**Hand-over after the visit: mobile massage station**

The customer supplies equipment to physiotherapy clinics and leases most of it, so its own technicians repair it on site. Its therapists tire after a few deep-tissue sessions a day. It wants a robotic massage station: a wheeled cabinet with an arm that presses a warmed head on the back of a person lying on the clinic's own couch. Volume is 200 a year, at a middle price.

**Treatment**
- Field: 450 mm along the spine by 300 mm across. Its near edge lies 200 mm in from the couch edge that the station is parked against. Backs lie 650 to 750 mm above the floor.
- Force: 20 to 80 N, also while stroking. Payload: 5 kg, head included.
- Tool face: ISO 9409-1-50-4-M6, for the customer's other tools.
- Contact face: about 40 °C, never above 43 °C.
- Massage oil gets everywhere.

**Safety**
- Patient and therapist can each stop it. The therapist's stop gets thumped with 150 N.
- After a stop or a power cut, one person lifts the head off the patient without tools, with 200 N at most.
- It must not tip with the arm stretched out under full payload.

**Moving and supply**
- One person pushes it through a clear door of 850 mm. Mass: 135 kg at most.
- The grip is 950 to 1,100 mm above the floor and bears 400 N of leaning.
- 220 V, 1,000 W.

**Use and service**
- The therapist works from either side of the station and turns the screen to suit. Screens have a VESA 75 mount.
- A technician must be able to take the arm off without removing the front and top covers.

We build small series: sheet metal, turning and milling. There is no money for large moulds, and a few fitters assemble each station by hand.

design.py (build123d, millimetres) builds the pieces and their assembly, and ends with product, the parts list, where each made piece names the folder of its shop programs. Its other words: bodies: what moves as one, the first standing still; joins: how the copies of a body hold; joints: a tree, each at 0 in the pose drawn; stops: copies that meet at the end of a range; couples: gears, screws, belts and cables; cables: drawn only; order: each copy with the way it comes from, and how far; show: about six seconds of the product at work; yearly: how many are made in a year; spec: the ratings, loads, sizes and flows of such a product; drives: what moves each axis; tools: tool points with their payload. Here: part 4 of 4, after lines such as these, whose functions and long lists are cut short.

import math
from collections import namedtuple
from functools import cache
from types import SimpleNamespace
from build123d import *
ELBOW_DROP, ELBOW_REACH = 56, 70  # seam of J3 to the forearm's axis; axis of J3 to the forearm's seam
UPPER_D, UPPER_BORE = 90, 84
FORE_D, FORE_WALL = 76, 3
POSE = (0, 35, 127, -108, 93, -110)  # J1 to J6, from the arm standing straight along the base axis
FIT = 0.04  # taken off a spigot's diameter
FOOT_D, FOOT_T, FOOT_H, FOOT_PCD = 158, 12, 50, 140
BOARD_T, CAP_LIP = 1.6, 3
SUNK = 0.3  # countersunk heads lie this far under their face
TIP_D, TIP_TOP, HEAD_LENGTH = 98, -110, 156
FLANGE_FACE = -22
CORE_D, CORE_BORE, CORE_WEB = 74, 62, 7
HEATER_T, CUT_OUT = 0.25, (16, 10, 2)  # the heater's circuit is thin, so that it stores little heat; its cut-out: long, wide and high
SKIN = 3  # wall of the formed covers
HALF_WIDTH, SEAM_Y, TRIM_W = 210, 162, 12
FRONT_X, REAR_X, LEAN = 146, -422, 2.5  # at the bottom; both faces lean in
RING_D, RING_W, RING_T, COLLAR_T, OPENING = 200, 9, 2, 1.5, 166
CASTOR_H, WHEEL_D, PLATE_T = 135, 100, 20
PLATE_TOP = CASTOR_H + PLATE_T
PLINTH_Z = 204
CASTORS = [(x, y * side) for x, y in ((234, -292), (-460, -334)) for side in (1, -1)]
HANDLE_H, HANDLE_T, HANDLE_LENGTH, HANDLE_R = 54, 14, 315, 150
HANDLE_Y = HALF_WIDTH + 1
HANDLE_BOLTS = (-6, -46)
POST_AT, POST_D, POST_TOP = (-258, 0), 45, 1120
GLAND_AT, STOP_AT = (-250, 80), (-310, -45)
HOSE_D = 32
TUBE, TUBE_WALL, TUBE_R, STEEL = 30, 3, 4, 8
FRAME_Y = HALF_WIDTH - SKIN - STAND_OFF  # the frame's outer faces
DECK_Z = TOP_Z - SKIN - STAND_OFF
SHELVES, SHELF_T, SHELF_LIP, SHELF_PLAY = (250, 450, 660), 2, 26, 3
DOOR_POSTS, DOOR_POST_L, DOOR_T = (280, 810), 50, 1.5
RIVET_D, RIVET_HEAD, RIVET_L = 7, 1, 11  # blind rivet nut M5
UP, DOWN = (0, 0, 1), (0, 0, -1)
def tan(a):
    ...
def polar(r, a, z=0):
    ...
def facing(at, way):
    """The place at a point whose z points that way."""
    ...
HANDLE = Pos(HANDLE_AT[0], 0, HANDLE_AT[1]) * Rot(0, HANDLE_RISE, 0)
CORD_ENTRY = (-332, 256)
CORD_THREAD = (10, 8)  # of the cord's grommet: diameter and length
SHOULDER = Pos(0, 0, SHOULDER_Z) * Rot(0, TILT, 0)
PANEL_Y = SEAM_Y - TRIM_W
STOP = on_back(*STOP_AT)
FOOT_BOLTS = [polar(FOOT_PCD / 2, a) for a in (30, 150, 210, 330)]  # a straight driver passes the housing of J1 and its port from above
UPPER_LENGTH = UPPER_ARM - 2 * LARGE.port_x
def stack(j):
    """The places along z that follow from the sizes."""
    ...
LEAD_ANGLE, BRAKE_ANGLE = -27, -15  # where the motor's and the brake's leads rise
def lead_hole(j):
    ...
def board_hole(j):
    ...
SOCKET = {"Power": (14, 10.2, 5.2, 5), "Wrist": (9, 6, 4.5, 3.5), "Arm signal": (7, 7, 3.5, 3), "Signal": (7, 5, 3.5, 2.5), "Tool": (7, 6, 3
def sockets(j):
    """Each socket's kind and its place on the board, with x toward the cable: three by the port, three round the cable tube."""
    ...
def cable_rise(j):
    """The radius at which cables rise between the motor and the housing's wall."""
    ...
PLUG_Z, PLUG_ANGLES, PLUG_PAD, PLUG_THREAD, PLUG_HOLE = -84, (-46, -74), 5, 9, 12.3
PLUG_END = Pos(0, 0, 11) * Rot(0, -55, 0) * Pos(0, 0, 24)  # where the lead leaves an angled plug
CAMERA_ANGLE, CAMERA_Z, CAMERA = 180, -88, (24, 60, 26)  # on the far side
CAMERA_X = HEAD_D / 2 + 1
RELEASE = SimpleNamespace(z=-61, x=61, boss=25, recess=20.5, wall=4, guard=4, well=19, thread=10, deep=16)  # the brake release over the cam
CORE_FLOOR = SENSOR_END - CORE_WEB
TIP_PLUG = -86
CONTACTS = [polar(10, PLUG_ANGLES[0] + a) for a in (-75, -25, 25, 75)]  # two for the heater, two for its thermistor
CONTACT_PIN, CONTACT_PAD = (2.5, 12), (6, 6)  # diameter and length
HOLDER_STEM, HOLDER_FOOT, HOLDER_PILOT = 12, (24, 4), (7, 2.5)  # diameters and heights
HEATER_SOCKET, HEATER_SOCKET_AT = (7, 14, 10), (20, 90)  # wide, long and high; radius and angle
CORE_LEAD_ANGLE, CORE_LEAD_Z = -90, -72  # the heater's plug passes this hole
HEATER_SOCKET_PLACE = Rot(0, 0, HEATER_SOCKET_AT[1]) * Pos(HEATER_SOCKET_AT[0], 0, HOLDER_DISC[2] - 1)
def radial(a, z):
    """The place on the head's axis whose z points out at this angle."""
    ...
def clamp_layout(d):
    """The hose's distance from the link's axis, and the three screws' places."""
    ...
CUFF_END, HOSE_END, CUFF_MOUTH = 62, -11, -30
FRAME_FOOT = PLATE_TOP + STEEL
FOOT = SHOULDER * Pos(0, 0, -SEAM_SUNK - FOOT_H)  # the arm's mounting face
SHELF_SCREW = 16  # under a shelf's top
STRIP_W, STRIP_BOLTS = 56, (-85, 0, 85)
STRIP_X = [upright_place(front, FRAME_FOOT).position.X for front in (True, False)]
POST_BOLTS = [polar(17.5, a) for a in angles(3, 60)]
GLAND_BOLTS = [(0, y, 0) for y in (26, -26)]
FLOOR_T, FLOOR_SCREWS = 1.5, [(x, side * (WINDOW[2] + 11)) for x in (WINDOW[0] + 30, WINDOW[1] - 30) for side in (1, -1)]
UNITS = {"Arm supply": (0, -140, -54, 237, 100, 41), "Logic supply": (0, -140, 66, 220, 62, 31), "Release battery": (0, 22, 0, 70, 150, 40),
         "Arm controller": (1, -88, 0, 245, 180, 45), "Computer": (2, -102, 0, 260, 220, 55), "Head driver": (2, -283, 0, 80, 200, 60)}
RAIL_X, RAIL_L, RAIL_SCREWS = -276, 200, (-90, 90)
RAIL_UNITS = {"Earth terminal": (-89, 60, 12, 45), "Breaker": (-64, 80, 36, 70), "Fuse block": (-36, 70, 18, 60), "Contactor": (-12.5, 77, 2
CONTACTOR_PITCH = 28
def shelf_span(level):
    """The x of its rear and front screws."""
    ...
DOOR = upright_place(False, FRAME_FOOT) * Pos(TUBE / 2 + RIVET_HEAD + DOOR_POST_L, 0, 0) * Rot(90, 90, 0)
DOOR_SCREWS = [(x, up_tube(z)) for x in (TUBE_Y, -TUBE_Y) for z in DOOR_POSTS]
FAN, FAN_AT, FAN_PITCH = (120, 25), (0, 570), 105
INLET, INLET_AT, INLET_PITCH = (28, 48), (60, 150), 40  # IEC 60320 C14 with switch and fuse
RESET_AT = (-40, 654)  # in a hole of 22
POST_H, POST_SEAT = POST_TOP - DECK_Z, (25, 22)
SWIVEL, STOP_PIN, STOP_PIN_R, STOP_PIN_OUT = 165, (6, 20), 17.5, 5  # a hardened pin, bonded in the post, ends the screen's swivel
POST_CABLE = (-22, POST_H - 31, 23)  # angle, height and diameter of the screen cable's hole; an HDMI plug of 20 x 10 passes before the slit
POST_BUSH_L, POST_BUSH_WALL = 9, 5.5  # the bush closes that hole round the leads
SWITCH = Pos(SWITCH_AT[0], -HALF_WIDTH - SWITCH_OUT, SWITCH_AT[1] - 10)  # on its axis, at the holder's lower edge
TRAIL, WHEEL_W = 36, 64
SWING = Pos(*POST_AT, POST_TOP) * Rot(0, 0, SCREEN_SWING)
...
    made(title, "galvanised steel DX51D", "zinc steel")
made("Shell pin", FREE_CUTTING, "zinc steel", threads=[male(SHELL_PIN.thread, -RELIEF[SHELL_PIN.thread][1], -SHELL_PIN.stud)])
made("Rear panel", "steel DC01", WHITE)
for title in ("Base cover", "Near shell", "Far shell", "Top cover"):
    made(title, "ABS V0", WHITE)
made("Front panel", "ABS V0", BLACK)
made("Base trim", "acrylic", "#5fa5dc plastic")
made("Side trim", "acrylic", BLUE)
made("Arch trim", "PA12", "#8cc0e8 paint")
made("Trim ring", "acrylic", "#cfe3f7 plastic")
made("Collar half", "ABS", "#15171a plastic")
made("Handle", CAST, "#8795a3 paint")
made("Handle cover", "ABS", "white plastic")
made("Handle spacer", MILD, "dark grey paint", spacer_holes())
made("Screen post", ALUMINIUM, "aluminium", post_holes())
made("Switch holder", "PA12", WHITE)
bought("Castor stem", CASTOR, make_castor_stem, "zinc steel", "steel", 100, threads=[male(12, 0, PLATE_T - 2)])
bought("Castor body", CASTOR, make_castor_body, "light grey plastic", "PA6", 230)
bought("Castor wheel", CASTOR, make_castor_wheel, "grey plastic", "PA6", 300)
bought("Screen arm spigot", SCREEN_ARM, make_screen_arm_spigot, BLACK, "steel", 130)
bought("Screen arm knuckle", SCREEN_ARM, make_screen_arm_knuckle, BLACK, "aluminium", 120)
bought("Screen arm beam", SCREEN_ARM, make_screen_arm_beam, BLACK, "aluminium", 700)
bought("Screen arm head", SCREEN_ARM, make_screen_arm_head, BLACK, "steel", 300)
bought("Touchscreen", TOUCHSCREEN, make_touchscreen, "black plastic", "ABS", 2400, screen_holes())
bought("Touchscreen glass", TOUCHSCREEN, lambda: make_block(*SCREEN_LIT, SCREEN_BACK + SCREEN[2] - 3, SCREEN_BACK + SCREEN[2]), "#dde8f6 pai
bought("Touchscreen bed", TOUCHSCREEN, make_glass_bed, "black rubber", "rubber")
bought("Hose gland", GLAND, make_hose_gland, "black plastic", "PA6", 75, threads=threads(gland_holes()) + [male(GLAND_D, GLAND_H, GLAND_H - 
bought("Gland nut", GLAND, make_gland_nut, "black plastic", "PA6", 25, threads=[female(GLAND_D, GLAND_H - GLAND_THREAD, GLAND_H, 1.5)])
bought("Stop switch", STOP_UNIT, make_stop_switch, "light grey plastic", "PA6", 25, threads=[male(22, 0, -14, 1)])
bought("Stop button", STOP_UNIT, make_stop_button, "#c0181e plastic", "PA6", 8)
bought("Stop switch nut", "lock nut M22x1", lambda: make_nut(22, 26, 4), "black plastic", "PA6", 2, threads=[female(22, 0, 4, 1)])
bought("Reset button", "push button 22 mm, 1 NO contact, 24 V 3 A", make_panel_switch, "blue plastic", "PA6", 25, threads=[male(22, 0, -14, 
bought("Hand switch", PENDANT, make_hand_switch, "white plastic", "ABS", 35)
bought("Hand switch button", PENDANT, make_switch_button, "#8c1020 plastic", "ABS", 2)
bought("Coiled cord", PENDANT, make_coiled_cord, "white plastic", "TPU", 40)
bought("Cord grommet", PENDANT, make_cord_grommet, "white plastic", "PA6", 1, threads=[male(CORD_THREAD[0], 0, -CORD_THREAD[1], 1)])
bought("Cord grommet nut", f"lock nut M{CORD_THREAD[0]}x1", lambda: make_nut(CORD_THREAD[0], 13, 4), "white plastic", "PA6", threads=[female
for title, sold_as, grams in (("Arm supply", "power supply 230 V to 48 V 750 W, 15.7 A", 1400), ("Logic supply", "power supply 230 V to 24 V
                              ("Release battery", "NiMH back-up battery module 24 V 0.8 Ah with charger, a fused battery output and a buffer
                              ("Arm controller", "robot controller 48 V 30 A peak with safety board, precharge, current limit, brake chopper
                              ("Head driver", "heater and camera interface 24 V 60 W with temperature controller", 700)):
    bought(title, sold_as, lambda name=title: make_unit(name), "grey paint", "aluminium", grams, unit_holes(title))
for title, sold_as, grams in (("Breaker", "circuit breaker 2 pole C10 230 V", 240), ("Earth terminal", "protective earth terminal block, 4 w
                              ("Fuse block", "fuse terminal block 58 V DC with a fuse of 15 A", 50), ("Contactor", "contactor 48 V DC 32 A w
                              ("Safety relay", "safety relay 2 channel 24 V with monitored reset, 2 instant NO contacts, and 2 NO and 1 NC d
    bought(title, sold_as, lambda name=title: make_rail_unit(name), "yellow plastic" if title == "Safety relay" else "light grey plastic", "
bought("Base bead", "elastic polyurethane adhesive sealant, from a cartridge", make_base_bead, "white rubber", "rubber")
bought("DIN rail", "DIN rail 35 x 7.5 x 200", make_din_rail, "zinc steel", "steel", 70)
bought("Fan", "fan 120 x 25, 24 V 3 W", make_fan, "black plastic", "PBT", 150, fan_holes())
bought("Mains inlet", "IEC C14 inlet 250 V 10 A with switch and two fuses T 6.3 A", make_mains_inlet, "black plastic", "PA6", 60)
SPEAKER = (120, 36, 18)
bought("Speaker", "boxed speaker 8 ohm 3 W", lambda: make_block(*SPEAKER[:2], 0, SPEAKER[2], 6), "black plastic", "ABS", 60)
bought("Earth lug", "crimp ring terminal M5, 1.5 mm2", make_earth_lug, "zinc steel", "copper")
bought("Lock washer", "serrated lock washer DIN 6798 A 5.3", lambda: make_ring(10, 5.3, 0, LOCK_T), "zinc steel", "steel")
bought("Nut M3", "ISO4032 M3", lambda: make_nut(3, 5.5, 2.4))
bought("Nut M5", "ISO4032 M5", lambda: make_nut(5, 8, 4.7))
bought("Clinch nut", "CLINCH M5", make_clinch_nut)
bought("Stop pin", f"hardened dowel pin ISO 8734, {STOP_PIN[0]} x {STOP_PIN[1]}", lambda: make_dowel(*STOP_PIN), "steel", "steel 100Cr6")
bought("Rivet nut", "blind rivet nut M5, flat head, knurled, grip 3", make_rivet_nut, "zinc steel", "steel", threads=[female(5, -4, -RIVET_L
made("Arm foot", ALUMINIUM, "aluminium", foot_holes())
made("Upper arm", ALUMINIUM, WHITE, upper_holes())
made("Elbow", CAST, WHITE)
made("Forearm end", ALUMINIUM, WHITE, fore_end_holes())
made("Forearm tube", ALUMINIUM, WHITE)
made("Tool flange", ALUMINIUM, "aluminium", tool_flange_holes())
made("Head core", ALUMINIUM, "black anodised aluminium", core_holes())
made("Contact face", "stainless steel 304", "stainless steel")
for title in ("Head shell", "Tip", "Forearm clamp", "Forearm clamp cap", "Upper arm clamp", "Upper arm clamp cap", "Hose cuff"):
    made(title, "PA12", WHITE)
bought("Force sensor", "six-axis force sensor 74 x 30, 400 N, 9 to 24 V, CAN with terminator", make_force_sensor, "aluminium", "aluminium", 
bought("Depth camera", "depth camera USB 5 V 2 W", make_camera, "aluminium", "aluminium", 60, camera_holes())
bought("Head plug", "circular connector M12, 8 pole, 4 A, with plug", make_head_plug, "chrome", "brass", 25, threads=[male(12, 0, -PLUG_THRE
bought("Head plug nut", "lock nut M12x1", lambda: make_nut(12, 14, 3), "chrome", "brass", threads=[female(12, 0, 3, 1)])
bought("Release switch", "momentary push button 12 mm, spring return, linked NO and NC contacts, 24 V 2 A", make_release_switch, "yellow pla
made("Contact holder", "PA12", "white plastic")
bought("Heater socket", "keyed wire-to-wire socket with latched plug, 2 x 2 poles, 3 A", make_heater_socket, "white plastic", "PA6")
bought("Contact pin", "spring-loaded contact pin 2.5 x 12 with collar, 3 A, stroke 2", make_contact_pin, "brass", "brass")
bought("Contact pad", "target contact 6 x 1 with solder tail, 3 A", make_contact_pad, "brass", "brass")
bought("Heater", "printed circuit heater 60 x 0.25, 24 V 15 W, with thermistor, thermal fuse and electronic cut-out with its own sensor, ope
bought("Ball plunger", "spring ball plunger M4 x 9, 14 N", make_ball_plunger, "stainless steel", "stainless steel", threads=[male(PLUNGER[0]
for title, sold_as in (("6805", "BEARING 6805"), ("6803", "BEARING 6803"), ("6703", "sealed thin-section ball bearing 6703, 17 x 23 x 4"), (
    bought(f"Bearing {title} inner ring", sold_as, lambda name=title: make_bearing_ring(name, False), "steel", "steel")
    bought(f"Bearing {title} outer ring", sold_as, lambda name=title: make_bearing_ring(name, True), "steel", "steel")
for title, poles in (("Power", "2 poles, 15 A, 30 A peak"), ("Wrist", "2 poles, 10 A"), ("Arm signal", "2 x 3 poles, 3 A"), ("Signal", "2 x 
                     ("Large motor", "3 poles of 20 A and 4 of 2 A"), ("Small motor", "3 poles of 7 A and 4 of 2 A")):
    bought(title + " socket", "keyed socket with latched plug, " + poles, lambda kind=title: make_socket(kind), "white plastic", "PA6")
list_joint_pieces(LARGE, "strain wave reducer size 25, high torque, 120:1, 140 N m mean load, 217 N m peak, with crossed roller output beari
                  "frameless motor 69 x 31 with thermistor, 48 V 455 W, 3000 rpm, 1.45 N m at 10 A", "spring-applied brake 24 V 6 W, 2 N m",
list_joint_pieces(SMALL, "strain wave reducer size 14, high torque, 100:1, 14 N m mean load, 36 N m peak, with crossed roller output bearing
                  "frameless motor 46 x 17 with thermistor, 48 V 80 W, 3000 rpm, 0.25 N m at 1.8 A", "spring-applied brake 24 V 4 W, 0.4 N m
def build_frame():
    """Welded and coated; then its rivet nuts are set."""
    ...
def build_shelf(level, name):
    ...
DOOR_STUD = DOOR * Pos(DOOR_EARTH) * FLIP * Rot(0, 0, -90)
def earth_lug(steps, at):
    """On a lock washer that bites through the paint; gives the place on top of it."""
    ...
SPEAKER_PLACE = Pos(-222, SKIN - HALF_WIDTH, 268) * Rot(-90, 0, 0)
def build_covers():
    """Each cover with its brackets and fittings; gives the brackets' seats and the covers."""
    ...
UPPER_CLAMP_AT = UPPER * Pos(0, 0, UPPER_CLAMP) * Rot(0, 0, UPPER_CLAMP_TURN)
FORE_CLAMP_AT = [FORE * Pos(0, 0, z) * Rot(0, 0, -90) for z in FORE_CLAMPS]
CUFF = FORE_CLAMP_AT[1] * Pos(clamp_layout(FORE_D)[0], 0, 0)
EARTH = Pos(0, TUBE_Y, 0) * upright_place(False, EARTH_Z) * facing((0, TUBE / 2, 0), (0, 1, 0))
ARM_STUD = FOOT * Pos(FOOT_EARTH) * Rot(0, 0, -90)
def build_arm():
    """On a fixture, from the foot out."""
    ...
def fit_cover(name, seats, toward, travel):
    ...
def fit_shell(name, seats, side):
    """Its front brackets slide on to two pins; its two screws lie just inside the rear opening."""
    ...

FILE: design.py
def build():
    # sub-assemblies
    build_arm()
    build_frame()
    shelves = ("Lower shelf", "Middle shelf", "Upper shelf")
    for level, name in enumerate(shelves):
        build_shelf(level, name)
    seats, covers = build_covers()

    # base, frame and electrics
    plate = step(ORDER, put("Base plate", Pos(0, 0, CASTOR_H)))
    for k, (x, y) in enumerate(CASTORS, 1):
        at = Pos(x, y, CASTOR_H) * Rot(0, 0, math.copysign(CASTOR_TURN, y))
        axle = at * Pos(TRAIL, 0, WHEEL_D / 2 - CASTOR_H) * Rot(90, 0, 0)
        stem, body, wheel = step(ORDER, [put("Castor stem", at), put("Castor body", at, f"castor {k}"), put("Castor wheel", axle, f"wheel {k}")], toward=DOWN, travel=25)
        # the pedal locks wheel and swivel; it is drawn in one with the castor's body
        hinge(f"castor {k}", "cart", f"castor {k}", at, holds_by=[body, stem])
        hinge(f"wheel {k}", f"castor {k}", f"wheel {k}", axle, holds_by=[wheel, body])
    step(ORDER, put("Floor sheet", Pos(0, 0, PLATE_TOP)), toward=UP)
    screws(ORDER, "ISO7380", 5, 10, Location(), [((x, y, PLATE_TOP + FLOOR_T), UP) for x, y in FLOOR_SCREWS])
    bead = step(ORDER, put("Base bead", Pos(0, 0, PLATE_TOP)), in_place="poured")
    cover = step(ORDER, put("Base cover"), toward=UP, travel=60)
    join("glue", bead, plate, cover)
    join("glue", cover, step(ORDER, put("Base trim", Pos(0, 0, PLINTH_Z)), toward=UP))
    step(ORDER, "@frame", toward=UP, travel=80)
    screws(ORDER, "ISO4762", 8, 25, Location(), [((x, y, FRAME_FOOT), UP) for x in STRIP_X for y in STRIP_BOLTS], travel=90)
    for level, name in enumerate(shelves):
        step(ORDER, "@" + name, toward=(-1, 0, 0), travel=480)
        for side, y in ((-1, -FRAME_Y), (1, FRAME_Y + RIVET_HEAD)):
            screws(ORDER, "ISO7380", 5, 40, Location(), [((x, y, SHELVES[level] - SHELF_SCREW), (0, side, 0)) for x in shelf_span(level)])
    screws(ORDER, "ISO4762", 5, 40, EARTH, [((0, 0, -TUBE), DOWN)])
    step(ORDER, put("Nut M5", earth_lug(ORDER, EARTH)), EARTH, UP, 12)
    step(ORDER, [put(post(5, DOOR_POST_L, 12), DOOR * Pos(x, y, -DOOR_POST_L)) for x, y in DOOR_SCREWS], DOOR, UP, 16)
    column = Pos(*POST_AT, DECK_Z)
    screen_post = step(ORDER, put("Screen post", column), toward=UP)
    pin = step(ORDER, put("Stop pin", SWING * Pos(STOP_PIN_R, 0, STOP_PIN_OUT - STOP_PIN[1])), toward=UP, travel=STOP_PIN[1] + 2)
    join("glue", pin, screen_post)
    screws(ORDER, "ISO4762", 5, 16, column, [((x, y, -STEEL), DOWN) for x, y, _ in POST_BOLTS])
    step(ORDER, put("Hose gland", Pos(*GLAND_AT, DECK_Z)), toward=UP)
    screws(ORDER, "ISO4762", 5, 20, Pos(*GLAND_AT, DECK_Z), [((x, y, -STEEL), DOWN) for x, y, _ in GLAND_BOLTS])

    # top cover and front panel, screwed from the open sides
    fit_cover("Top cover", seats, UP, 130)
    fit_cover("Front panel", seats, polar(1, 0, 1), 200)
    step(ORDER, put("Gland nut", Pos(*GLAND_AT, DECK_Z)), toward=UP)
    bush(ORDER, POST_CABLE[2], POST_BUSH_L, column * radial(*POST_CABLE[:2]) * Pos(0, 0, POST_D / 2), screen_post, wall=POST_BUSH_WALL)
    for y in (-PANEL_Y, SEAM_Y):  # the trims stay on the black panel, so that the white covers come off alone
        join("glue", step(ORDER, put("Side trim", Pos(0, y, 0) * Rot(90, 0, 0)), toward=polar(1, 0, 0.3)), covers["Front panel"])
    join("glue", step(ORDER, put("Arch trim", SHOULDER), SHOULDER, UP), covers["Front panel"])
    join("glue", step(ORDER, put("Trim ring", SHOULDER), SHOULDER, UP), covers["Front panel"])

    # the arm, bolted from above through the panel's opening
    step(ORDER, "@arm", FOOT, UP, 90)
    screws(ORDER, "ISO4762", 8, 20, FOOT, [((x, y, FOOT_T), UP) for x, y, _ in FOOT_BOLTS], travel=220)
    for at in (SHOULDER * Rot(0, 0, 180), SHOULDER):
        join("glue", step(ORDER, put("Collar half", at), path=[way(at, (0, 0, RING_T)), way(at, (0, 120, 0))]), covers["Front panel"])

    # side shells, once all is wired
    fit_shell("Near shell", seats, -1)
    fit_shell("Far shell", seats, 1)

    # handle, screen, hand switch and rear panel
    handle = step(ORDER, put("Handle", HANDLE), HANDLE, (-1, 0, 0), 250)
    for side in (-1, 1):
        face = side * (HANDLE_Y + HANDLE_T)
        screws(ORDER, "ISO10642", 8, 30, HANDLE, [((s, face - side * SUNK, 0), (0, side, 0)) for s in HANDLE_BOLTS])
        join("glue", step(ORDER, put("Handle cover", HANDLE * Plane((sum(HANDLE_BOLTS) / 2, face, 0), (1, 0, 0), (0, side, 0)).location), toward=(0, side, 0)), handle)
    spigot, knuckle, beam, head = step(ORDER, [put("Screen arm spigot", SWING), put("Screen arm knuckle", SWING, "screen swivel"), put("Screen arm beam", BEAM, "screen beam"), put("Screen arm head", VIEW, "screen")], toward=UP)
    screws(ORDER, "ISO4026", 6, 10, column, [((-10 - (POST_SEAT[0] - FIT) / 2, 0, POST_H - 11), (-1, 0, 0))])
    step(ORDER, [put("Touchscreen", VIEW, "screen"), put("Touchscreen bed", VIEW, "screen"), put("Touchscreen glass", VIEW, "screen")], VIEW, UP)
    screws(ORDER, "ISO7380", 4, 10, VIEW, [((x, y, z - 3), DOWN) for x, y, z in VESA], "screen")
    hinge("screen swivel", "cart", "screen swivel", SWING, range=[-SWIVEL, SWIVEL], holds_by=[knuckle, spigot])
    STOPS.extend({"joint": "screen swivel", "at": end, "between": [knuckle, pin]} for end in (-SWIVEL, SWIVEL))
    hinge("screen lift", "screen swivel", "screen beam", BEAM, (0, -1, 0), range=[0, 20], holds_by=[beam, knuckle])
    STOPS.append({"joint": "screen lift", "at": 0, "between": [beam, knuckle]})
    hinge("screen aim", "screen beam", "screen", VIEW, kind="ball", range={"tilt": [-12, 12], "lean": [-12, 12], "turn": [-12, 12]}, holds_by=[head, beam])
    grommet_at = facing((CORD_ENTRY[0], -HALF_WIDTH, CORD_ENTRY[1]), (0, -1, 0))
    switch, button, *_ = step(ORDER, [put("Hand switch", SWITCH), put("Hand switch button", SWITCH, "patient stop"), put("Coiled cord"), put("Cord grommet", grommet_at)], toward=(0, -1, 0))
    step(ORDER, put("Cord grommet nut", grommet_at * Pos(0, 0, -SKIN) * FLIP), path=[[0, HALF_WIDTH - SEAM_Y, 0], [REAR_X - CORD_ENTRY[0], 0, 0]])
    hinge("patient stop", "cart", "patient stop", SWITCH * Pos(0, 0, 49), DOWN, "slide", range=[0, 3], holds_by=[button, switch])
    join("snap", switch, covers["holder"])
    step(ORDER, "@Rear panel", DOOR, UP, 60)
    screws(ORDER, "ISO7380", 5, 8, DOOR, [((x, y, DOOR_T), UP) for x, y in DOOR_SCREWS])


CASTOR_TURN = 125
build()


# ================================================================ cables
def run(d, finish, *legs):
    """A cable along straight legs with bends of three diameters; each leg is a body."""
    marks = [(body, (place * Pos(p)).position) for body, place, *points in legs for p in points]
    ways = [(b - a).normalized() for (_, a), (_, b) in zip(marks, marks[1:])]
    through = [(*marks[0], ways[0])]
    for (body, p), before, after in zip(marks[1:], ways, ways[1:]):
        back = 3.05 * d * tan(before.get_angle(after) / 2)
        through += [(body, p - before * back, before), (body, p + after * back, after)] if back > 1.5 else [(body, p, (before + after).normalized())]
    through.append((*marks[-1], ways[-1]))
    kept = [t for k, t in enumerate(through) if k in (0, len(through) - 1) or min((t[1] - through[k - 1][1]).length, (t[1] - through[-1][1]).length) > 1.5]
    return {"d": d, "finish": finish, "through": [[body, [round(v, 2) for v in p], [round(v, 4) for v in along]] for body, p, along in kept]}


def socket_mouth(j, which, aside=0, rise=0):
    kind, at = sockets(j)[which]
    return tuple((at * Pos(0, aside, j.board_z + BOARD_T + SOCKET[kind][2] / 2 + rise)).position)


def down_tube(axle, which, aside, set_back):
    """From a socket down the joint's cable tube, so far beside its axis; it twists with the joint, and is set back from the socket to have room for its bend."""
    mouth, z = socket_mouth(axle.size, which), stack(axle.size)
    twist = (axle.case.inverse() * axle.out).orientation.Z
    along = [(Rot(0, 0, twist * k / 4) * Pos(set_back * (1 - k / 4), aside, z.hub * (1 - k / 4))).position for k in range(5)]
    return [(axle.case_body, axle.case, mouth, (set_back, aside, mouth[2]), *along[:3]), (axle.out_body, axle.case, *along[3:])]


def down_to_port(axle, which, aside):
    """From a socket down beside the joint's motor, to so far beside the axis of its port."""
    j, mouth = axle.size, socket_mouth(axle.size, which)
    return [(axle.case_body, axle.case, mouth, (cable_rise(j), *mouth[1:]), (cable_rise(j), aside, j.port_z))]


def back(legs):
    return [(body, place, *points[::-1]) for body, place, *points in legs[::-1]]


def arm_cables(line):
    """The power or the signal cable of each stretch, from the controller to J6; the two lie side by side."""
    power, port, tube, cables = line == "power", "port " + line, "tube " + line, []
    for before, axle in zip([None, *AXES], AXES):
        power_d, signal_d = SOCKET[axle.size.power][3], SOCKET[axle.size.signal][3]
        aside = -signal_d / 2 if power else power_d / 2
        set_back = 3.4 * power_d - board_hole(axle.size) / 2 - 3
        if axle is J1:
            below = point(FOOT, 0, aside, -160 if power else -175)
            legs = [("cart", Location(), *through_lane(NEAR[0 if power else 2], terminal("Arm controller", -1, 14 if power else 26), [below]))] + back(down_tube(axle, tube, aside, set_back))
        elif axle is J2:
            legs = down_to_port(before, port, aside) + back(down_tube(axle, tube, aside, set_back))
        elif axle is J3:
            legs = down_to_port(before, port, aside) + [("upper arm", UPPER, (4 * aside, 0, UPPER_LENGTH / 2))] + back(down_to_port(axle, port, aside))
        elif axle is J4:
            legs = down_tube(before, "branch" if power else tube, aside, 0) + [("forearm", OUT3, (0, aside, -ELBOW_DROP))] + back(down_to_port(axle, port, aside))
        else:
            legs = down_tube(before, tube, aside, set_back) + back(down_to_port(axle, port, aside))
        cables.append(run(power_d if power else signal_d, RED_LEAD if power else GREY_LEAD, *legs))
    return cables


def joint_leads(axle):
    """The motor's three phases, its thermistor's pair and the brake's pair, to the board's motor socket."""
    j, leads = axle.size, []
    winding, coil = (j.stator[0] / 2, lead_hole(j).at[2]), (j.brake[0] / 2, stack(j).brake + 7)
    for d, count, a, (r, z), aside, outside in ((j.phase_lead, 3, LEAD_ANGLE, winding, -2, 0), (0.6, 2, LEAD_ANGLE, winding, -2, j.phase_lead), (1, 2, BRAKE_ANGLE, coil, 3.5, 0)):
        for k in range(count):
            by, rise = d * (k - (count - 1) / 2), cable_rise(j) + outside
            mouth, beside = socket_mouth(j, "motor", aside + by, outside), Rot(0, 0, a) * Pos(0, by, 0)
            leads.append(run(d, RED_LEAD, (axle.case_body, axle.case * beside, (r, 0, z - outside), (rise, 0, z - outside), (rise, 0, mouth[2])), (axle.case_body, axle.case, mouth)))
    return leads


ON_RAIL = {**RAIL_UNITS, "Second contactor": (RAIL_UNITS["Contactor"][0] + CONTACTOR_PITCH, *RAIL_UNITS["Contactor"][1:])}
FAR = [FRAME_Y + 14 + 8 * k for k in range(4)]  # lanes between the frame and the side shells
NEAR = [-y for y in FAR]


def terminal(name, side, along):
    """On the side of a unit."""
    level, x, y, _, width, height = UNITS[name]
    return [(x + along, y + side * width / 2, SHELVES[level] + height / 2)]


def top_terminal(name, along, rise, aside=0):
    """From the top of a unit on the rail up over its neighbours."""
    y, _, _, height = ON_RAIL[name]
    return [(RAIL_X + along, y + aside, SHELVES[1] + height), (RAIL_X + along, y + aside, SHELVES[1] + 126 + rise)]


def rear_terminal(name, high, aside=0, out=70):
    """From the rear end of a unit on the rail out behind its neighbours."""
    y, length, _, _ = ON_RAIL[name]
    return [(RAIL_X - length / 2, y + aside, SHELVES[1] + high), (RAIL_X - out, y + aside, SHELVES[1] + high)]


def through_lane(y, start, end):
    return [*start, *((x, y, z) for x, _, z in (start[-1], end[-1])), *end[::-1]]


def wire(d, finish, start, end, lane=None):
    return run(d, finish, ("cart", Location(), *(through_lane(lane, start, end) if lane else start + end[::-1])))


def reset_leads():
    """The pair from the safety relay up past the fan to the back of the reset button."""
    x, y = RESET_AT
    return [wire(2, YELLOW_LEAD, rear_terminal("Safety relay", 66, 5 + by, 76), [point(DOOR, x - by, *p) for p in ((y, DOOR_T - 32), (y, -42), (FAN_AT[1] - 140, -42))]) for by in (-2, 2)]


J1, J2, J3, J4, J5, J6 = AXES
INLET_BACK = DOOR * Pos(*INLET_AT, -26)
STOP_BACK = point(STOP, 0, 0, -50)
SCREEN_HOLE = Pos(*POST_AT, DECK_Z + POST_CABLE[1]) * Rot(0, 0, POST_CABLE[0])
HOSE_UPPER, HOSE_FORE = clamp_layout(UPPER_D)[0], clamp_layout(FORE_D)[0]
BLACK_LEAD, GREY_LEAD, RED_LEAD, BLUE_LEAD, GREEN_LEAD, YELLOW_LEAD = "black rubber", "grey plastic", "red plastic", "blue plastic", "green plastic", "yellow plastic"


def smooth(d, finish, *marks):
    """A cable in the open, through a point and a direction in a frame on each body."""
    return {"d": d, "finish": finish, "through": [[body, point(place, *p), way(place, Vector(along).normalized())] for body, place, p, along in marks]}


HOSE = [("cart", Pos(*GLAND_AT, DECK_Z), (0, 0, GLAND_H - 20), UP), ("cart", Location(), (-165, 126, 1184), (0.9, 0.44, 0)), ("upper arm", Location(), (10, 194, 1160), (1, 0.15, 0.2)),
        ("upper arm", UPPER_CLAMP_AT, (HOSE_UPPER, 0, -20), UP), ("upper arm", UPPER_CLAMP_AT, (HOSE_UPPER, 0, 20), UP), ("upper arm", Location(), (316, 176, 1362), (0.5, -0.3, 0.8)),
        ("forearm", Location(), (398, 100, 1417), (0.55, -0.83, 0)), ("forearm", FORE_CLAMP_AT[0], (HOSE_FORE, 0, -70), UP), ("forearm", FORE_CLAMP_AT[0], (HOSE_FORE, 0, 10), UP),
        ("forearm", CUFF, (0, 0, HOSE_END), UP)]


def head_lead(k, d, *marks):
    """From the head driver through gland, hose and cuff, and in a loop round the wrist to a plug on the head."""
    plug, by = OUT6 * radial(PLUG_ANGLES[k], PLUG_Z), 4 - 8 * k
    x, y = GLAND_AT[0] + by, GLAND_AT[1]
    inside = wire(d, BLACK_LEAD, terminal("Head driver", 1, 25 + by), [(x, y, DECK_Z), (x, y, 830)], FAR[1])
    outside = smooth(d, BLACK_LEAD, *((body, place * Pos(by, 0, 0), p, along) for body, place, p, along in HOSE), ("forearm", CUFF, (by, 0, CUFF_END - 3), UP),
                     *((body, Location(), p, along) for body, p, along in marks), ("head", plug * Pos(0, 0, CAMERA_X) * PLUG_END, (0, 0, 0), DOWN))
    return {**inside, "through": inside["through"] + outside["through"]}


def screen_lead(d, by, bow, *marks):
    """From the computer up the post, in a bow that lets the screen swivel, and through the beam's cover; each mark is a point and a direction on the screen."""
    x0, x1, deep, _, wall = BEAM_COVER
    inside = run(d, BLACK_LEAD, ("cart", Location(), *through_lane(NEAR[0], terminal("Computer", -1, -90 + 3 * by), [(*point(SCREEN_HOLE, 0, by, 0)[:2], 800 + 2 * by)])), ("cart", SCREEN_HOLE, (0, by, 0), (POST_D / 2 + 2, by, 0)))
    outside = smooth(d, BLACK_LEAD, *(("screen swivel", SWING, *mark) for mark in bow), *(("screen beam", BEAM, (x, by, wall + 4 - deep), (1, 0, 0)) for x in (x0 - 2, x1 + 2)), *(("screen", VIEW, *mark) for mark in marks))
    return {**inside, "through": inside["through"] + outside["through"]}


SHELL_LANE = (CORE_D / 2 + CAMERA_X - PLUG_THREAD) / 2 + 1  # the radius at which leads run between core and shell


def heater_lead():
    """From the first plug through the core's bush, with its slack round the holder's stem. It is 175 long: 50 lets the shell go on, and 120 reaches the holder outside the core."""
    (r, a), z = HEATER_SOCKET_AT, CORE_LEAD_Z
    outside = [polar(CAMERA_X - PLUG_THREAD, PLUG_ANGLES[0], PLUG_Z + 2), polar(SHELL_LANE, PLUG_ANGLES[0] - 12, z - 4), polar(SHELL_LANE + 1, CORE_LEAD_ANGLE + 5, z)]
    coil = [polar(HOLDER_STEM + 1, CORE_LEAD_ANGLE - 60 * n, CORE_FLOOR - 6 - n) for n in range(1, 8)]
    return run(2.5, RED_LEAD, ("head", OUT6, *outside, polar(r + 6, CORE_LEAD_ANGLE - 8, z), *coil, polar(r + 4, a + 50, z - 3)), ("head", OUT6 * HEATER_SOCKET_PLACE, (0, HEATER_SOCKET[1] / 2, HEATER_SOCKET[2] / 2)))


def pin_lead(k):
    """From the heater's socket to a spring pin; the leads of the further pins lie further out."""
    (x, y, _), top, r = CONTACTS[k], TIP_PLUG + CONTACT_PIN[1], HEATER_SOCKET_AT[0] + 1.5 * (1.5 - k)
    last = math.degrees(math.atan2(y, x))
    round_stem = [polar(r + 2, a, top - 3) for a in range(HEATER_SOCKET_AT[1] - 40, round(last) + 15, -25)]
    return run(1.2, RED_LEAD, ("head", OUT6 * HEATER_SOCKET_PLACE, (r - HEATER_SOCKET_AT[0], -HEATER_SOCKET[1] / 2, 3)), ("head", OUT6, *round_stem, (x, y, top - 1.5)))


def pad_lead(x, y):
    """From a pad to the heater, with a bow of 20 for soldering."""
    top, low = TIP_PLUG - CONTACT_PAD[1], 6 + HEATER_T - HEAD_LENGTH
    return run(1.2, RED_LEAD, ("head", OUT6, (x, y, top), (x, y, TIP_TOP), (3.8 * x, 3.8 * y, (TIP_TOP + low) / 2), (2 * x, 2 * y, low + 5), (2 * x, 2 * y, low)))


# Cables of 2.5 and more, but the green ones, have several cores. Those through the joints are loose cores in a sleeve, so that they twist; ties and plugs on the shelves are left out
# Supplies and what they feed:
# 220 V 50 Hz, 4.5 A: inlet with switch and fuses > breaker > arm supply and logic supply.
#   Earth: inlet > the studs on frame and rear panel, and the earth terminal, which bonds the rail; earth terminal > both supplies and the lug on the arm's foot.
# 48 V, 15.7 A: arm supply > fuse of 15 A > two contactors in series > arm controller, which precharges the link > red pair from drive board to drive board.
#   To J3 the pair is 1.5 mm2 on plugs of 15 A; a fuse of 8 A on that board guards the wrist's 0.75 mm2 and plugs of 10 A.
#   The pair carries power, not phase current: a motor that holds its rated torque draws 1.1 A (wrist 0.3 A). The controller slows the arm so that all draw 15 A at most, the wrist 6 A.
#   Each board drives its motor (phases of 10 A, 15 A peak; wrist 1.8 A, 3 A peak) and brake and reads the winding's thermistor through its motor socket, and both encoder rings by the read head under it.
# 24 V, 14.6 A: logic supply > terminal block > safety relay, arm controller, computer, head driver, fan and the battery module.
#   The computer feeds the touchscreen and the speaker, and talks to the controller and the head driver.
#   The head driver feeds heater, thermistor and camera through the hose, and holds the face at 40 C; the heater's own cut-out, fed by the heater's pair, opens at 41.5 C.
# AUX, 24 V, 0.6 A, never switched and buffered for 10 s without mains: battery module > controller > grey cable, beside the CAN pair > every board.
#   Gate drivers, logic and encoders run from the link or from AUX, whichever is live. The board of J6 makes 12 V for the force sensor. CAN is terminated in the controller and in the sensor.
# SAFE, 24 V, 1.3 A: terminal block > a delayed contact of the safety relay > controller > grey cable > every board's brake output.
#   The stop button and the patient's hand switch lie in series in both channels of the safety relay. Either cuts the heater at once, and tells the controller to halt, ease the head off and set the brakes.
#   The motors hold meanwhile. After 0.5 s, whatever the controller does, the relay cuts SAFE and drops both contactors. If the link fails first, each board shorts its winding until its brake holds.
#   The relay closes again only by the reset button, in series with the contactors' mirror contacts and the release switch's NC contact.
# RELEASE, 24 V, 1 A, also without mains: battery > head driver > hose > release switch on the head, while it is held > head driver > the safety relay's NC contact > controller > grey cable to J3.
#   The boards of J1 to J3 then short their windings and open their brakes, with no software; the wrist stays braked. The head driver reads the switch, and ends the session if it is closed.
#   Each shorted motor damps with 600 N m s: 80 N holds the head, 150 N lifts it, and with no hand under it it sinks 25 to 105 mm/s. The brakes fall as the button is let go.
CABLES = [
    # mains and earth
    wire(7, BLACK_LEAD, [point(INLET_BACK, 0, 0, 0), point(INLET_BACK, 0, 0, -22)], rear_terminal("Breaker", 30, 0, 80)),
    run(3, GREEN_LEAD, ("cart", INLET_BACK, (-8, 17, 0), (-8, 17, -42)), ("cart", EARTH, (LUG_L + 16, 0, 40), (LUG_L + 16, 0, 3), (LUG_L, 0, 3))),
    run(3, GREEN_LEAD, ("cart", INLET_BACK, (0, 17, 0), (0, 17, -12), (0, 42, -12)), ("cart", DOOR_STUD, (LUG_L + 16, 0, 3), (LUG_L, 0, 3))),
    wire(3, GREEN_LEAD, [point(INLET_BACK, 8, 17, 0), point(INLET_BACK, 8, 17, -20)], rear_terminal("Earth terminal", 20, 0, 80)),
    wire(3, GREEN_LEAD, top_terminal("Earth terminal", 11, -60), terminal("Arm supply", -1, -108), NEAR[0]),
    wire(3, GREEN_LEAD, top_terminal("Earth terminal", -11, 50), terminal("Logic supply", 1, -100), FAR[2]),
    wire(3, GREEN_LEAD, top_terminal("Earth terminal", 0, -60), [point(ARM_STUD, LUG_L, 0, 3)], NEAR[2]),
    wire(6, BLACK_LEAD, top_terminal("Breaker", 14, -34), terminal("Arm supply", -1, -95), NEAR[0]),
    wire(6, BLACK_LEAD, top_terminal("Breaker", 0, 50), terminal("Logic supply", 1, -86), FAR[2]),
    # 48 V
    wire(6, RED_LEAD, top_terminal("Fuse block", 12, -20), terminal("Arm supply", -1, -60), NEAR[1]),
    wire(6, RED_LEAD, rear_terminal("Fuse block", 14, -4), rear_terminal("Contactor", 14, 10)),
    wire(6, RED_LEAD, rear_terminal("Contactor", 26, -6), rear_terminal("Second contactor", 26, 6)),
    wire(6, RED_LEAD, top_terminal("Second contactor", 14, -6), terminal("Arm controller", -1, -70), NEAR[0]),
    # 24 V
    wire(5, BLUE_LEAD, top_terminal("Terminal block", -6, -60, 12), terminal("Logic supply", 1, -60), FAR[0]),
    wire(4, BLUE_LEAD, top_terminal("Terminal block", 6, -60, 12), terminal("Release battery", 1, -24), FAR[0]),
    wire(4, BLUE_LEAD, top_terminal("Terminal block", 6, -48), terminal("Arm controller", 1, -60), FAR[0]),
    wire(4, BLUE_LEAD, top_terminal("Terminal block", 6, -20, -12), terminal("Computer", 1, -30), FAR[0]),
    wire(4, BLUE_LEAD, top_terminal("Terminal block", -6, -20, -12), terminal("Head driver", 1, 0), FAR[3]),
    wire(4, BLUE_LEAD, terminal("Release battery", 1, 8), terminal("Arm controller", 1, 90), FAR[0]),
    wire(3, BLUE_LEAD, rear_terminal("Terminal block", 12, -10), rear_terminal("Safety relay", 12)),
    wire(4, BLUE_LEAD, rear_terminal("Terminal block", 20, 0, 85), [point(DOOR, -30, FAN_AT[1] - below, -12) for below in (FAN[0] / 2, 100)]),
    # stop, reset and release
    wire(4, YELLOW_LEAD, top_terminal("Safety relay", -20, 12), [point(STOP, 0, 0, -32), STOP_BACK, (*STOP_BACK[:2], 850)], NEAR[1]),
    wire(4, YELLOW_LEAD, top_terminal("Safety relay", -8, 12), terminal("Head driver", -1, 0), NEAR[0]),
    wire(5, YELLOW_LEAD, top_terminal("Safety relay", 18, 12), terminal("Arm controller", -1, -45), NEAR[0]),
    wire(4, YELLOW_LEAD, terminal("Head driver", 1, 10), terminal("Release battery", 1, -8), FAR[1]),
    wire(3, YELLOW_LEAD, rear_terminal("Safety relay", 44), rear_terminal("Contactor", 44)),
    wire(3, YELLOW_LEAD, rear_terminal("Safety relay", 53), rear_terminal("Second contactor", 53)),
    *reset_leads(),
    wire(4, "white plastic", [(CORD_ENTRY[0], CORD_THREAD[1] - HALF_WIDTH, CORD_ENTRY[1])], top_terminal("Safety relay", 5, 12), NEAR[2]),
    # data and sound
    wire(5, GREY_LEAD, terminal("Computer", 1, 60), terminal("Arm controller", 1, 46), FAR[0]),
    wire(4, GREY_LEAD, terminal("Computer", -1, -120), terminal("Head driver", -1, 25), NEAR[0]),
    wire(4, GREY_LEAD, [point(SPEAKER_PLACE, 50, 0, SPEAKER[2])], terminal("Computer", -1, 110), NEAR[1]),
    # the screen's supply, video and touch leads
    screen_lead(2, -4.2, [((58, -8, -35), (0.3, -1, 0.3)), ((50, -38, 14), (-0.4, 0, 1))], ((-14, -90, 25), (0, 0.3, 1)), ((-14, -86, SCREEN_BACK), UP)),
    screen_lead(4, -1, [((38, 22, -14), (-0.3, 0.5, 1)), ((22, 38, 26), (0.2, -0.1, 1))], ((-12, -78, 2), (-0.2, -1, 0.2)), ((SCREEN_PLUG[0], -170, 34), UP), ((SCREEN_PLUG[0], SCREEN_PLUG[4], SCREEN_BACK), (0, 1, 0))),
    screen_lead(4, 3.2, [((36, 30, -12), (-0.4, 0.8, 0.8)), ((16, 64, 24), (0.2, -0.1, 1))], ((30, -131, 12), (1, -0.1, 0.5)), ((76, -104, SCREEN_BACK), UP)),
    # through the arm
    *arm_cables("power"),
    *arm_cables("signal"),
    run(SOCKET["Tool"][3], GREY_LEAD, *down_tube(J6, "branch", 0, 0), ("head", OUT6, (0, 0, FLANGE_FACE + 3))),
    *[lead for axle in AXES for lead in joint_leads(axle)],
    # The white corrugated hose, and the two leads in it. They set HOSE_LIMITS.
    # The hose slides in its clamps, and J1 draws 60 from its loop over the elbow. Each lead has a loop of 330 from cuff to plug: a session needs 246, those ranges 317.
    smooth(HOSE_D, "#eceef6 plastic", *HOSE),
    head_lead(0, 6, ("forearm", (430, 14, 870), (0.8, -0.3, -0.5)), ("wrist 1", (449, -53, 868), (-0.5, -0.6, 0.6)), ("wrist 1", (424, -61, 878), (-1, 0.2, 0.2)), ("wrist 2", (400, -30, 870), (-0.1, 0.9, -0.4))),

    head_lead(1, 4, ("forearm", (321, 83, 864), (-0.8, -0.6, 0.2)), ("forearm", (312, 70, 864), (-0.2, -0.9, -0.2)), ("wrist 1", (376, 25, 817), (0.6, 0, -0.8)), ("wrist 2", (384, 30, 806), (0.3, 0.6, -0.7))),
    # inside the head: first plug to heater socket and release switch, socket to spring pins, pads to heater and thermistor, second plug to camera
    heater_lead(),
    run(2.5, YELLOW_LEAD, ("head", OUT6, polar(CAMERA_X - PLUG_THREAD, PLUG_ANGLES[0], PLUG_Z - 2), *(polar(SHELL_LANE, a, PLUG_Z - 2) for a in range(-30, 130, 30)), polar(SHELL_LANE, CAMERA_ANGLE - 30, RELEASE.z - 8),
                           polar(SHELL_LANE - 1, CAMERA_ANGLE - 10, RELEASE.z), polar(RELEASE.x - RELEASE.deep, CAMERA_ANGLE, RELEASE.z))),
    *[pin_lead(k) for k in range(len(CONTACTS))],
    *[pad_lead(x, y) for x, y, _ in CONTACTS],
    run(2.5, GREY_LEAD, ("head", OUT6, polar(CAMERA_X - PLUG_THREAD, PLUG_ANGLES[1], PLUG_Z), *(polar(SHELL_LANE, a, PLUG_Z) for a in (-92, -120, -145, -165)), polar(CAMERA_X - 13, CAMERA_ANGLE, CAMERA_Z), polar(CAMERA_X, CAMERA_ANGLE, CAMERA_Z))),
]


SESSION = [((0, 25, 20, 20, 90, -110), 1.3), ((-5, 62, 24, -22, 92, -110), 1.6), ((-28, 38, 82, -48, 109, -70), 0.7), ((-2, 35, 86, -57, 91, -150), 0.7), ((21, 49, 63, -42, 73, -70), 0.7), (POSE, 1)]


def copies(name):
    shape = SHAPES[name]()
    return [at * shape for at in PLACES[name]]


if __name__ == "__main__":
    assembly = Compound(children=[
        *copies("Base plate"),  # Base plate
        *copies("Foot strip"),  # Foot strip
        *copies("Front upright"),  # Front upright
        *copies("Rear upright"),  # Rear upright
        *copies("Cross tube"),  # Cross tube
        *copies("Arm plate"),  # Arm plate
        *copies("Gusset"),  # Gusset
        *copies("Frame tab"),  # Frame tab
        *copies("Floor sheet"),  # Floor sheet
        *copies("Lower shelf"),  # Lower shelf
        *copies("Middle shelf"),  # Middle shelf
        *copies("Upper shelf"),  # Upper shelf
        *copies("Shell bracket"),  # Shell bracket
        *copies("Panel bracket"),  # Panel bracket
        *copies("Shell pin"),  # Shell pin
        *copies("Rear panel"),  # Rear panel
        *copies("Base cover"),  # Base cover
        *copies("Near shell"),  # Near shell
        *copies("Far shell"),  # Far shell
        *copies("Top cover"),  # Top cover
        *copies("Front panel"),  # Front panel
        *copies("Base bead"),  # Base bead
        *copies("Base trim"),  # Base trim
        *copies("Side trim"),  # Side trim
        *copies("Arch trim"),  # Arch trim
        *copies("Trim ring"),  # Trim ring
        *copies("Collar half"),  # Collar half
        *copies("Handle"),  # Handle
        *copies("Handle cover"),  # Handle cover
        *copies("Handle spacer"),  # Handle spacer
        *copies("Screen post"),  # Screen post
        *copies("Switch holder"),  # Switch holder
        *copies("Castor stem"),  # Castor stem
        *copies("Castor body"),  # Castor body
        *copies("Castor wheel"),  # Castor wheel
        *copies("Screen arm spigot"),  # Screen arm spigot
        *copies("Screen arm knuckle"),  # Screen arm knuckle
        *copies("Screen arm beam"),  # Screen arm beam
        *copies("Screen arm head"),  # Screen arm head
        *copies("Touchscreen"),  # Touchscreen
        *copies("Touchscreen glass"),  # Touchscreen glass
        *copies("Touchscreen bed"),  # Touchscreen bed
        *copies("Hose gland"),  # Hose gland
        *copies("Gland nut"),  # Gland nut
        *copies("Stop switch"),  # Stop switch
        *copies("Stop button"),  # Stop button
        *copies("Stop switch nut"),  # Stop switch nut
        *copies("Reset button"),  # Reset button
        *copies("Hand switch"),  # Hand switch
        *copies("Hand switch button"),  # Hand switch button
        *copies("Coiled cord"),  # Coiled cord
        *copies("Cord grommet"),  # Cord grommet
        *copies("Cord grommet nut"),  # Cord grommet nut
        *copies("Arm supply"),  # Arm supply
        *copies("Logic supply"),  # Logic supply
        *copies("Release battery"),  # Release battery
        *copies("Arm controller"),  # Arm controller
        *copies("Computer"),  # Computer
        *copies("Head driver"),  # Head driver
        *copies("Breaker"),  # Breaker
        *copies("Earth terminal"),  # Earth terminal
        *copies("Fuse block"),  # Fuse block
        *copies("Contactor"),  # Contactor
        *copies("Safety relay"),  # Safety relay
        *copies("Terminal block"),  # Terminal block
        *copies("DIN rail"),  # DIN rail
        *copies("Fan"),  # Fan
        *copies("Mains inlet"),  # Mains inlet
        *copies("Speaker"),  # Speaker
        *copies("Earth lug"),  # Earth lug
        *copies("Lock washer"),  # Lock washer
        *copies("Nut M3"),  # Nut M3
        *copies("Nut M5"),  # Nut M5
        *copies("Clinch nut"),  # Clinch nut
        *copies("Stop pin"),  # Stop pin
        *copies("Rivet nut"),  # Rivet nut
        *copies("Arm foot"),  # Arm foot
        *copies("Upper arm"),  # Upper arm
        *copies("Elbow"),  # Elbow
        *copies("Forearm end"),  # Forearm end
        *copies("Forearm tube"),  # Forearm tube
        *copies("Tool flange"),  # Tool flange
        *copies("Head core"),  # Head core
        *copies("Contact face"),  # Contact face
        *copies("Head shell"),  # Head shell
        *copies("Tip"),  # Tip
        *copies("Forearm clamp"),  # Forearm clamp
        *copies("Forearm clamp cap"),  # Forearm clamp cap
        *copies("Upper arm clamp"),  # Upper arm clamp
        *copies("Upper arm clamp cap"),  # Upper arm clamp cap
        *copies("Hose cuff"),  # Hose cuff
        *copies("Force sensor"),  # Force sensor
        *copies("Depth camera"),  # Depth camera
        *copies("Head plug"),  # Head plug
        *copies("Head plug nut"),  # Head plug nut
        *copies("Release switch"),  # Release switch
        *copies("Contact holder"),  # Contact holder
        *copies("Heater socket"),  # Heater socket
        *copies("Contact pin"),  # Contact pin
        *copies("Contact pad"),  # Contact pad
        *copies("Heater"),  # Heater
        *copies("Ball plunger"),  # Ball plunger
        *copies("Bearing 6805 inner ring"),  # Bearing 6805 inner ring
        *copies("Bearing 6805 outer ring"),  # Bearing 6805 outer ring
        *copies("Bearing 6803 inner ring"),  # Bearing 6803 inner ring
        *copies("Bearing 6803 outer ring"),  # Bearing 6803 outer ring
        *copies("Bearing 6703 inner ring"),  # Bearing 6703 inner ring
        *copies("Bearing 6703 outer ring"),  # Bearing 6703 outer ring
        *copies("Bearing 6700 inner ring"),  # Bearing 6700 inner ring
        *copies("Bearing 6700 outer ring"),  # Bearing 6700 outer ring
        *copies("Power socket"),  # Power socket
        *copies("Wrist socket"),  # Wrist socket
        *copies("Arm signal socket"),  # Arm signal socket
        *copies("Signal socket"),  # Signal socket
        *copies("Tool socket"),  # Tool socket
        *copies("Large motor socket"),  # Large motor socket
        *copies("Small motor socket"),  # Small motor socket
        *copies("Large housing"),  # Large housing
        *copies("Large cap"),  # Large cap
        *copies("Large band"),  # Large band
        *copies("Large face seal"),  # Large face seal
        *copies("Large flange"),  # Large flange
        *copies("Large cable tube"),  # Large cable tube
        *copies("Large motor carrier"),  # Large motor carrier
        *copies("Large end plate"),  # Large end plate
        *copies("Large rotor shaft"),  # Large rotor shaft
        *copies("Large encoder hub"),  # Large encoder hub
        *copies("Large board pillar"),  # Large board pillar
        *copies("Large drive board"),  # Large drive board
        *copies("Spacer post M3x12"),  # Spacer post M3x12
        *copies("Large output bearing outer ring"),  # Large output bearing outer ring
        *copies("Large output bearing inner ring"),  # Large output bearing inner ring
        *copies("Large circular spline"),  # Large circular spline
        *copies("Large flexspline"),  # Large flexspline
        *copies("Large wave generator"),  # Large wave generator
        *copies("Large stator"),  # Large stator
        *copies("Large rotor"),  # Large rotor
        *copies("Large brake"),  # Large brake
        *copies("Large brake disc"),  # Large brake disc
        *copies("Large motor encoder ring"),  # Large motor encoder ring
        *copies("Large joint encoder ring"),  # Large joint encoder ring
        *copies("Large encoder reader"),  # Large encoder reader
        *copies("Large circlip"),  # Large circlip
        *copies("Large tube seal"),  # Large tube seal
        *copies("Large lip seal"),  # Large lip seal
        *copies("Large wave washer"),  # Large wave washer
        *copies("Large cable liner"),  # Large cable liner
        *copies("Small housing"),  # Small housing
        *copies("Small cap"),  # Small cap
        *copies("Small band"),  # Small band
        *copies("Small face seal"),  # Small face seal
        *copies("Small flange"),  # Small flange
        *copies("Small cable tube"),  # Small cable tube
        *copies("Small motor carrier"),  # Small motor carrier
        *copies("Small end plate"),  # Small end plate
        *copies("Small rotor shaft"),  # Small rotor shaft
        *copies("Small encoder hub"),  # Small encoder hub
        *copies("Small board pillar"),  # Small board pillar
        *copies("Small drive board"),  # Small drive board
        *copies("Spacer post M2.5x10"),  # Spacer post M2.5x10
        *copies("Small output bearing outer ring"),  # Small output bearing outer ring
        *copies("Small output bearing inner ring"),  # Small output bearing inner ring
        *copies("Small circular spline"),  # Small circular spline
        *copies("Small flexspline"),  # Small flexspline
        *copies("Small wave generator"),  # Small wave generator
        *copies("Small stator"),  # Small stator
        *copies("Small rotor"),  # Small rotor
        *copies("Small brake"),  # Small brake
        *copies("Small brake disc"),  # Small brake disc
        *copies("Small motor encoder ring"),  # Small motor encoder ring
        *copies("Small joint encoder ring"),  # Small joint encoder ring
        *copies("Small encoder reader"),  # Small encoder reader
        *copies("Small circlip"),  # Small circlip
        *copies("Small tube seal"),  # Small tube seal
        *copies("Small lip seal"),  # Small lip seal
        *copies("Small wave washer"),  # Small wave washer
        *copies("Small cable liner"),  # Small cable liner
        *copies("Cable bush 7.5x7.5"),  # Cable bush 7.5x7.5
        *copies("Cap screw M3x14"),  # Cap screw M3x14
        *copies("Cap screw M3x20"),  # Cap screw M3x20
        *copies("Set screw M2.5x8"),  # Set screw M2.5x8
        *copies("Cap screw M5x40"),  # Cap screw M5x40
        *copies("Cap screw M8x16"),  # Cap screw M8x16
        *copies("Cable bush 6x5"),  # Cable bush 6x5
        *copies("Cap screw M2.5x12"),  # Cap screw M2.5x12
        *copies("Cap screw M2x16"),  # Cap screw M2x16
        *copies("Cap screw M3x25"),  # Cap screw M3x25
        *copies("Cap screw M4x10"),  # Cap screw M4x10
        *copies("Button screw M3x10"),  # Button screw M3x10
        *copies("Dowel 4x10"),  # Dowel 4x10
        *copies("Dowel 3x6"),  # Dowel 3x6
        *copies("Cable bush 12x6"),  # Cable bush 12x6
        *copies("Button screw M3x20"),  # Button screw M3x20
        *copies("Dowel 4x6"),  # Dowel 4x6
        *copies("Countersunk screw M3x10"),  # Countersunk screw M3x10
        *copies("Dowel 6x10"),  # Dowel 6x10
        *copies("Dowel 6x16"),  # Dowel 6x16
        *copies("Button screw M5x10"),  # Button screw M5x10
        *copies("Countersunk screw M4x12"),  # Countersunk screw M4x12
        *copies("Countersunk screw M4x10"),  # Countersunk screw M4x10
        *copies("Cap screw M6x16"),  # Cap screw M6x16
        *copies("Button screw M3x8"),  # Button screw M3x8
        *copies("Button screw M2.5x8"),  # Button screw M2.5x8
        *copies("Cap screw M6x14"),  # Cap screw M6x14
        *copies("Cap screw M3x10"),  # Cap screw M3x10
        *copies("Tapping screw 2.9x13"),  # Tapping screw 2.9x13
        *copies("Button screw M4x8"),  # Button screw M4x8
        *copies("Tapping screw 2.9x9.5"),  # Tapping screw 2.9x9.5
        *copies("Button screw M4x12"),  # Button screw M4x12
        *copies("Cap screw M8x25"),  # Cap screw M8x25
        *copies("Button screw M5x40"),  # Button screw M5x40
        *copies("Spacer post M5x50"),  # Spacer post M5x50
        *copies("Cap screw M5x16"),  # Cap screw M5x16
        *copies("Cap screw M5x20"),  # Cap screw M5x20
        *copies("Button screw M5x16"),  # Button screw M5x16
        *copies("Button screw M5x8"),  # Button screw M5x8
        *copies("Cable bush 23x9"),  # Cable bush 23x9
        *copies("Cap screw M8x20"),  # Cap screw M8x20
        *copies("Countersunk screw M8x30"),  # Countersunk screw M8x30
        *copies("Set screw M6x10"),  # Set screw M6x10
        *copies("Button screw M4x10"),  # Button screw M4x10
    ])

product = {
    "name": "Mobile massage robot",
    "yearly": 200,
    "pieces": PIECES,
    "bodies": BODIES,
    "joins": JOINS,
    "joints": JOINTS,
    "stops": STOPS,
    "couples": COUPLES,
    "drives": DRIVES,
    "tools": [{"on": "Tool flange-1", "at": point(OUT6, 0, 0, FLANGE_FACE), "payload_kg": 5}],  # the head counts toward it
    "cables": CABLES,
    "order": ORDER,
    "show": [{"move": {axle.name: to - drawn for axle, to, drawn in zip(AXES, pose, POSE)}, "seconds": seconds} for pose, seconds in SESSION],
    "spec": {"grams": 118000, "volts": 220, "watts": 1000, "hot": {"Heater-1": 43},
             "mates": [["Tool flange-1", "PCD 50"], ["Touchscreen-1", "VESA 75"]],
             "loads": [{"on": "Contact face-1", "newtons": 80, "way": way(OUT6, UP), "at": point(OUT6, 0, 0, -HEAD_LENGTH)},
                       {"on": "Handle-1", "newtons": 400, "way": [0, 0, -1], "at": point(HANDLE, -HANDLE_LENGTH, 0, 0)},
                       {"on": "Stop switch-1", "newtons": 150, "way": way(STOP, DOWN), "at": point(STOP, 0, 0, 5)}]},
}
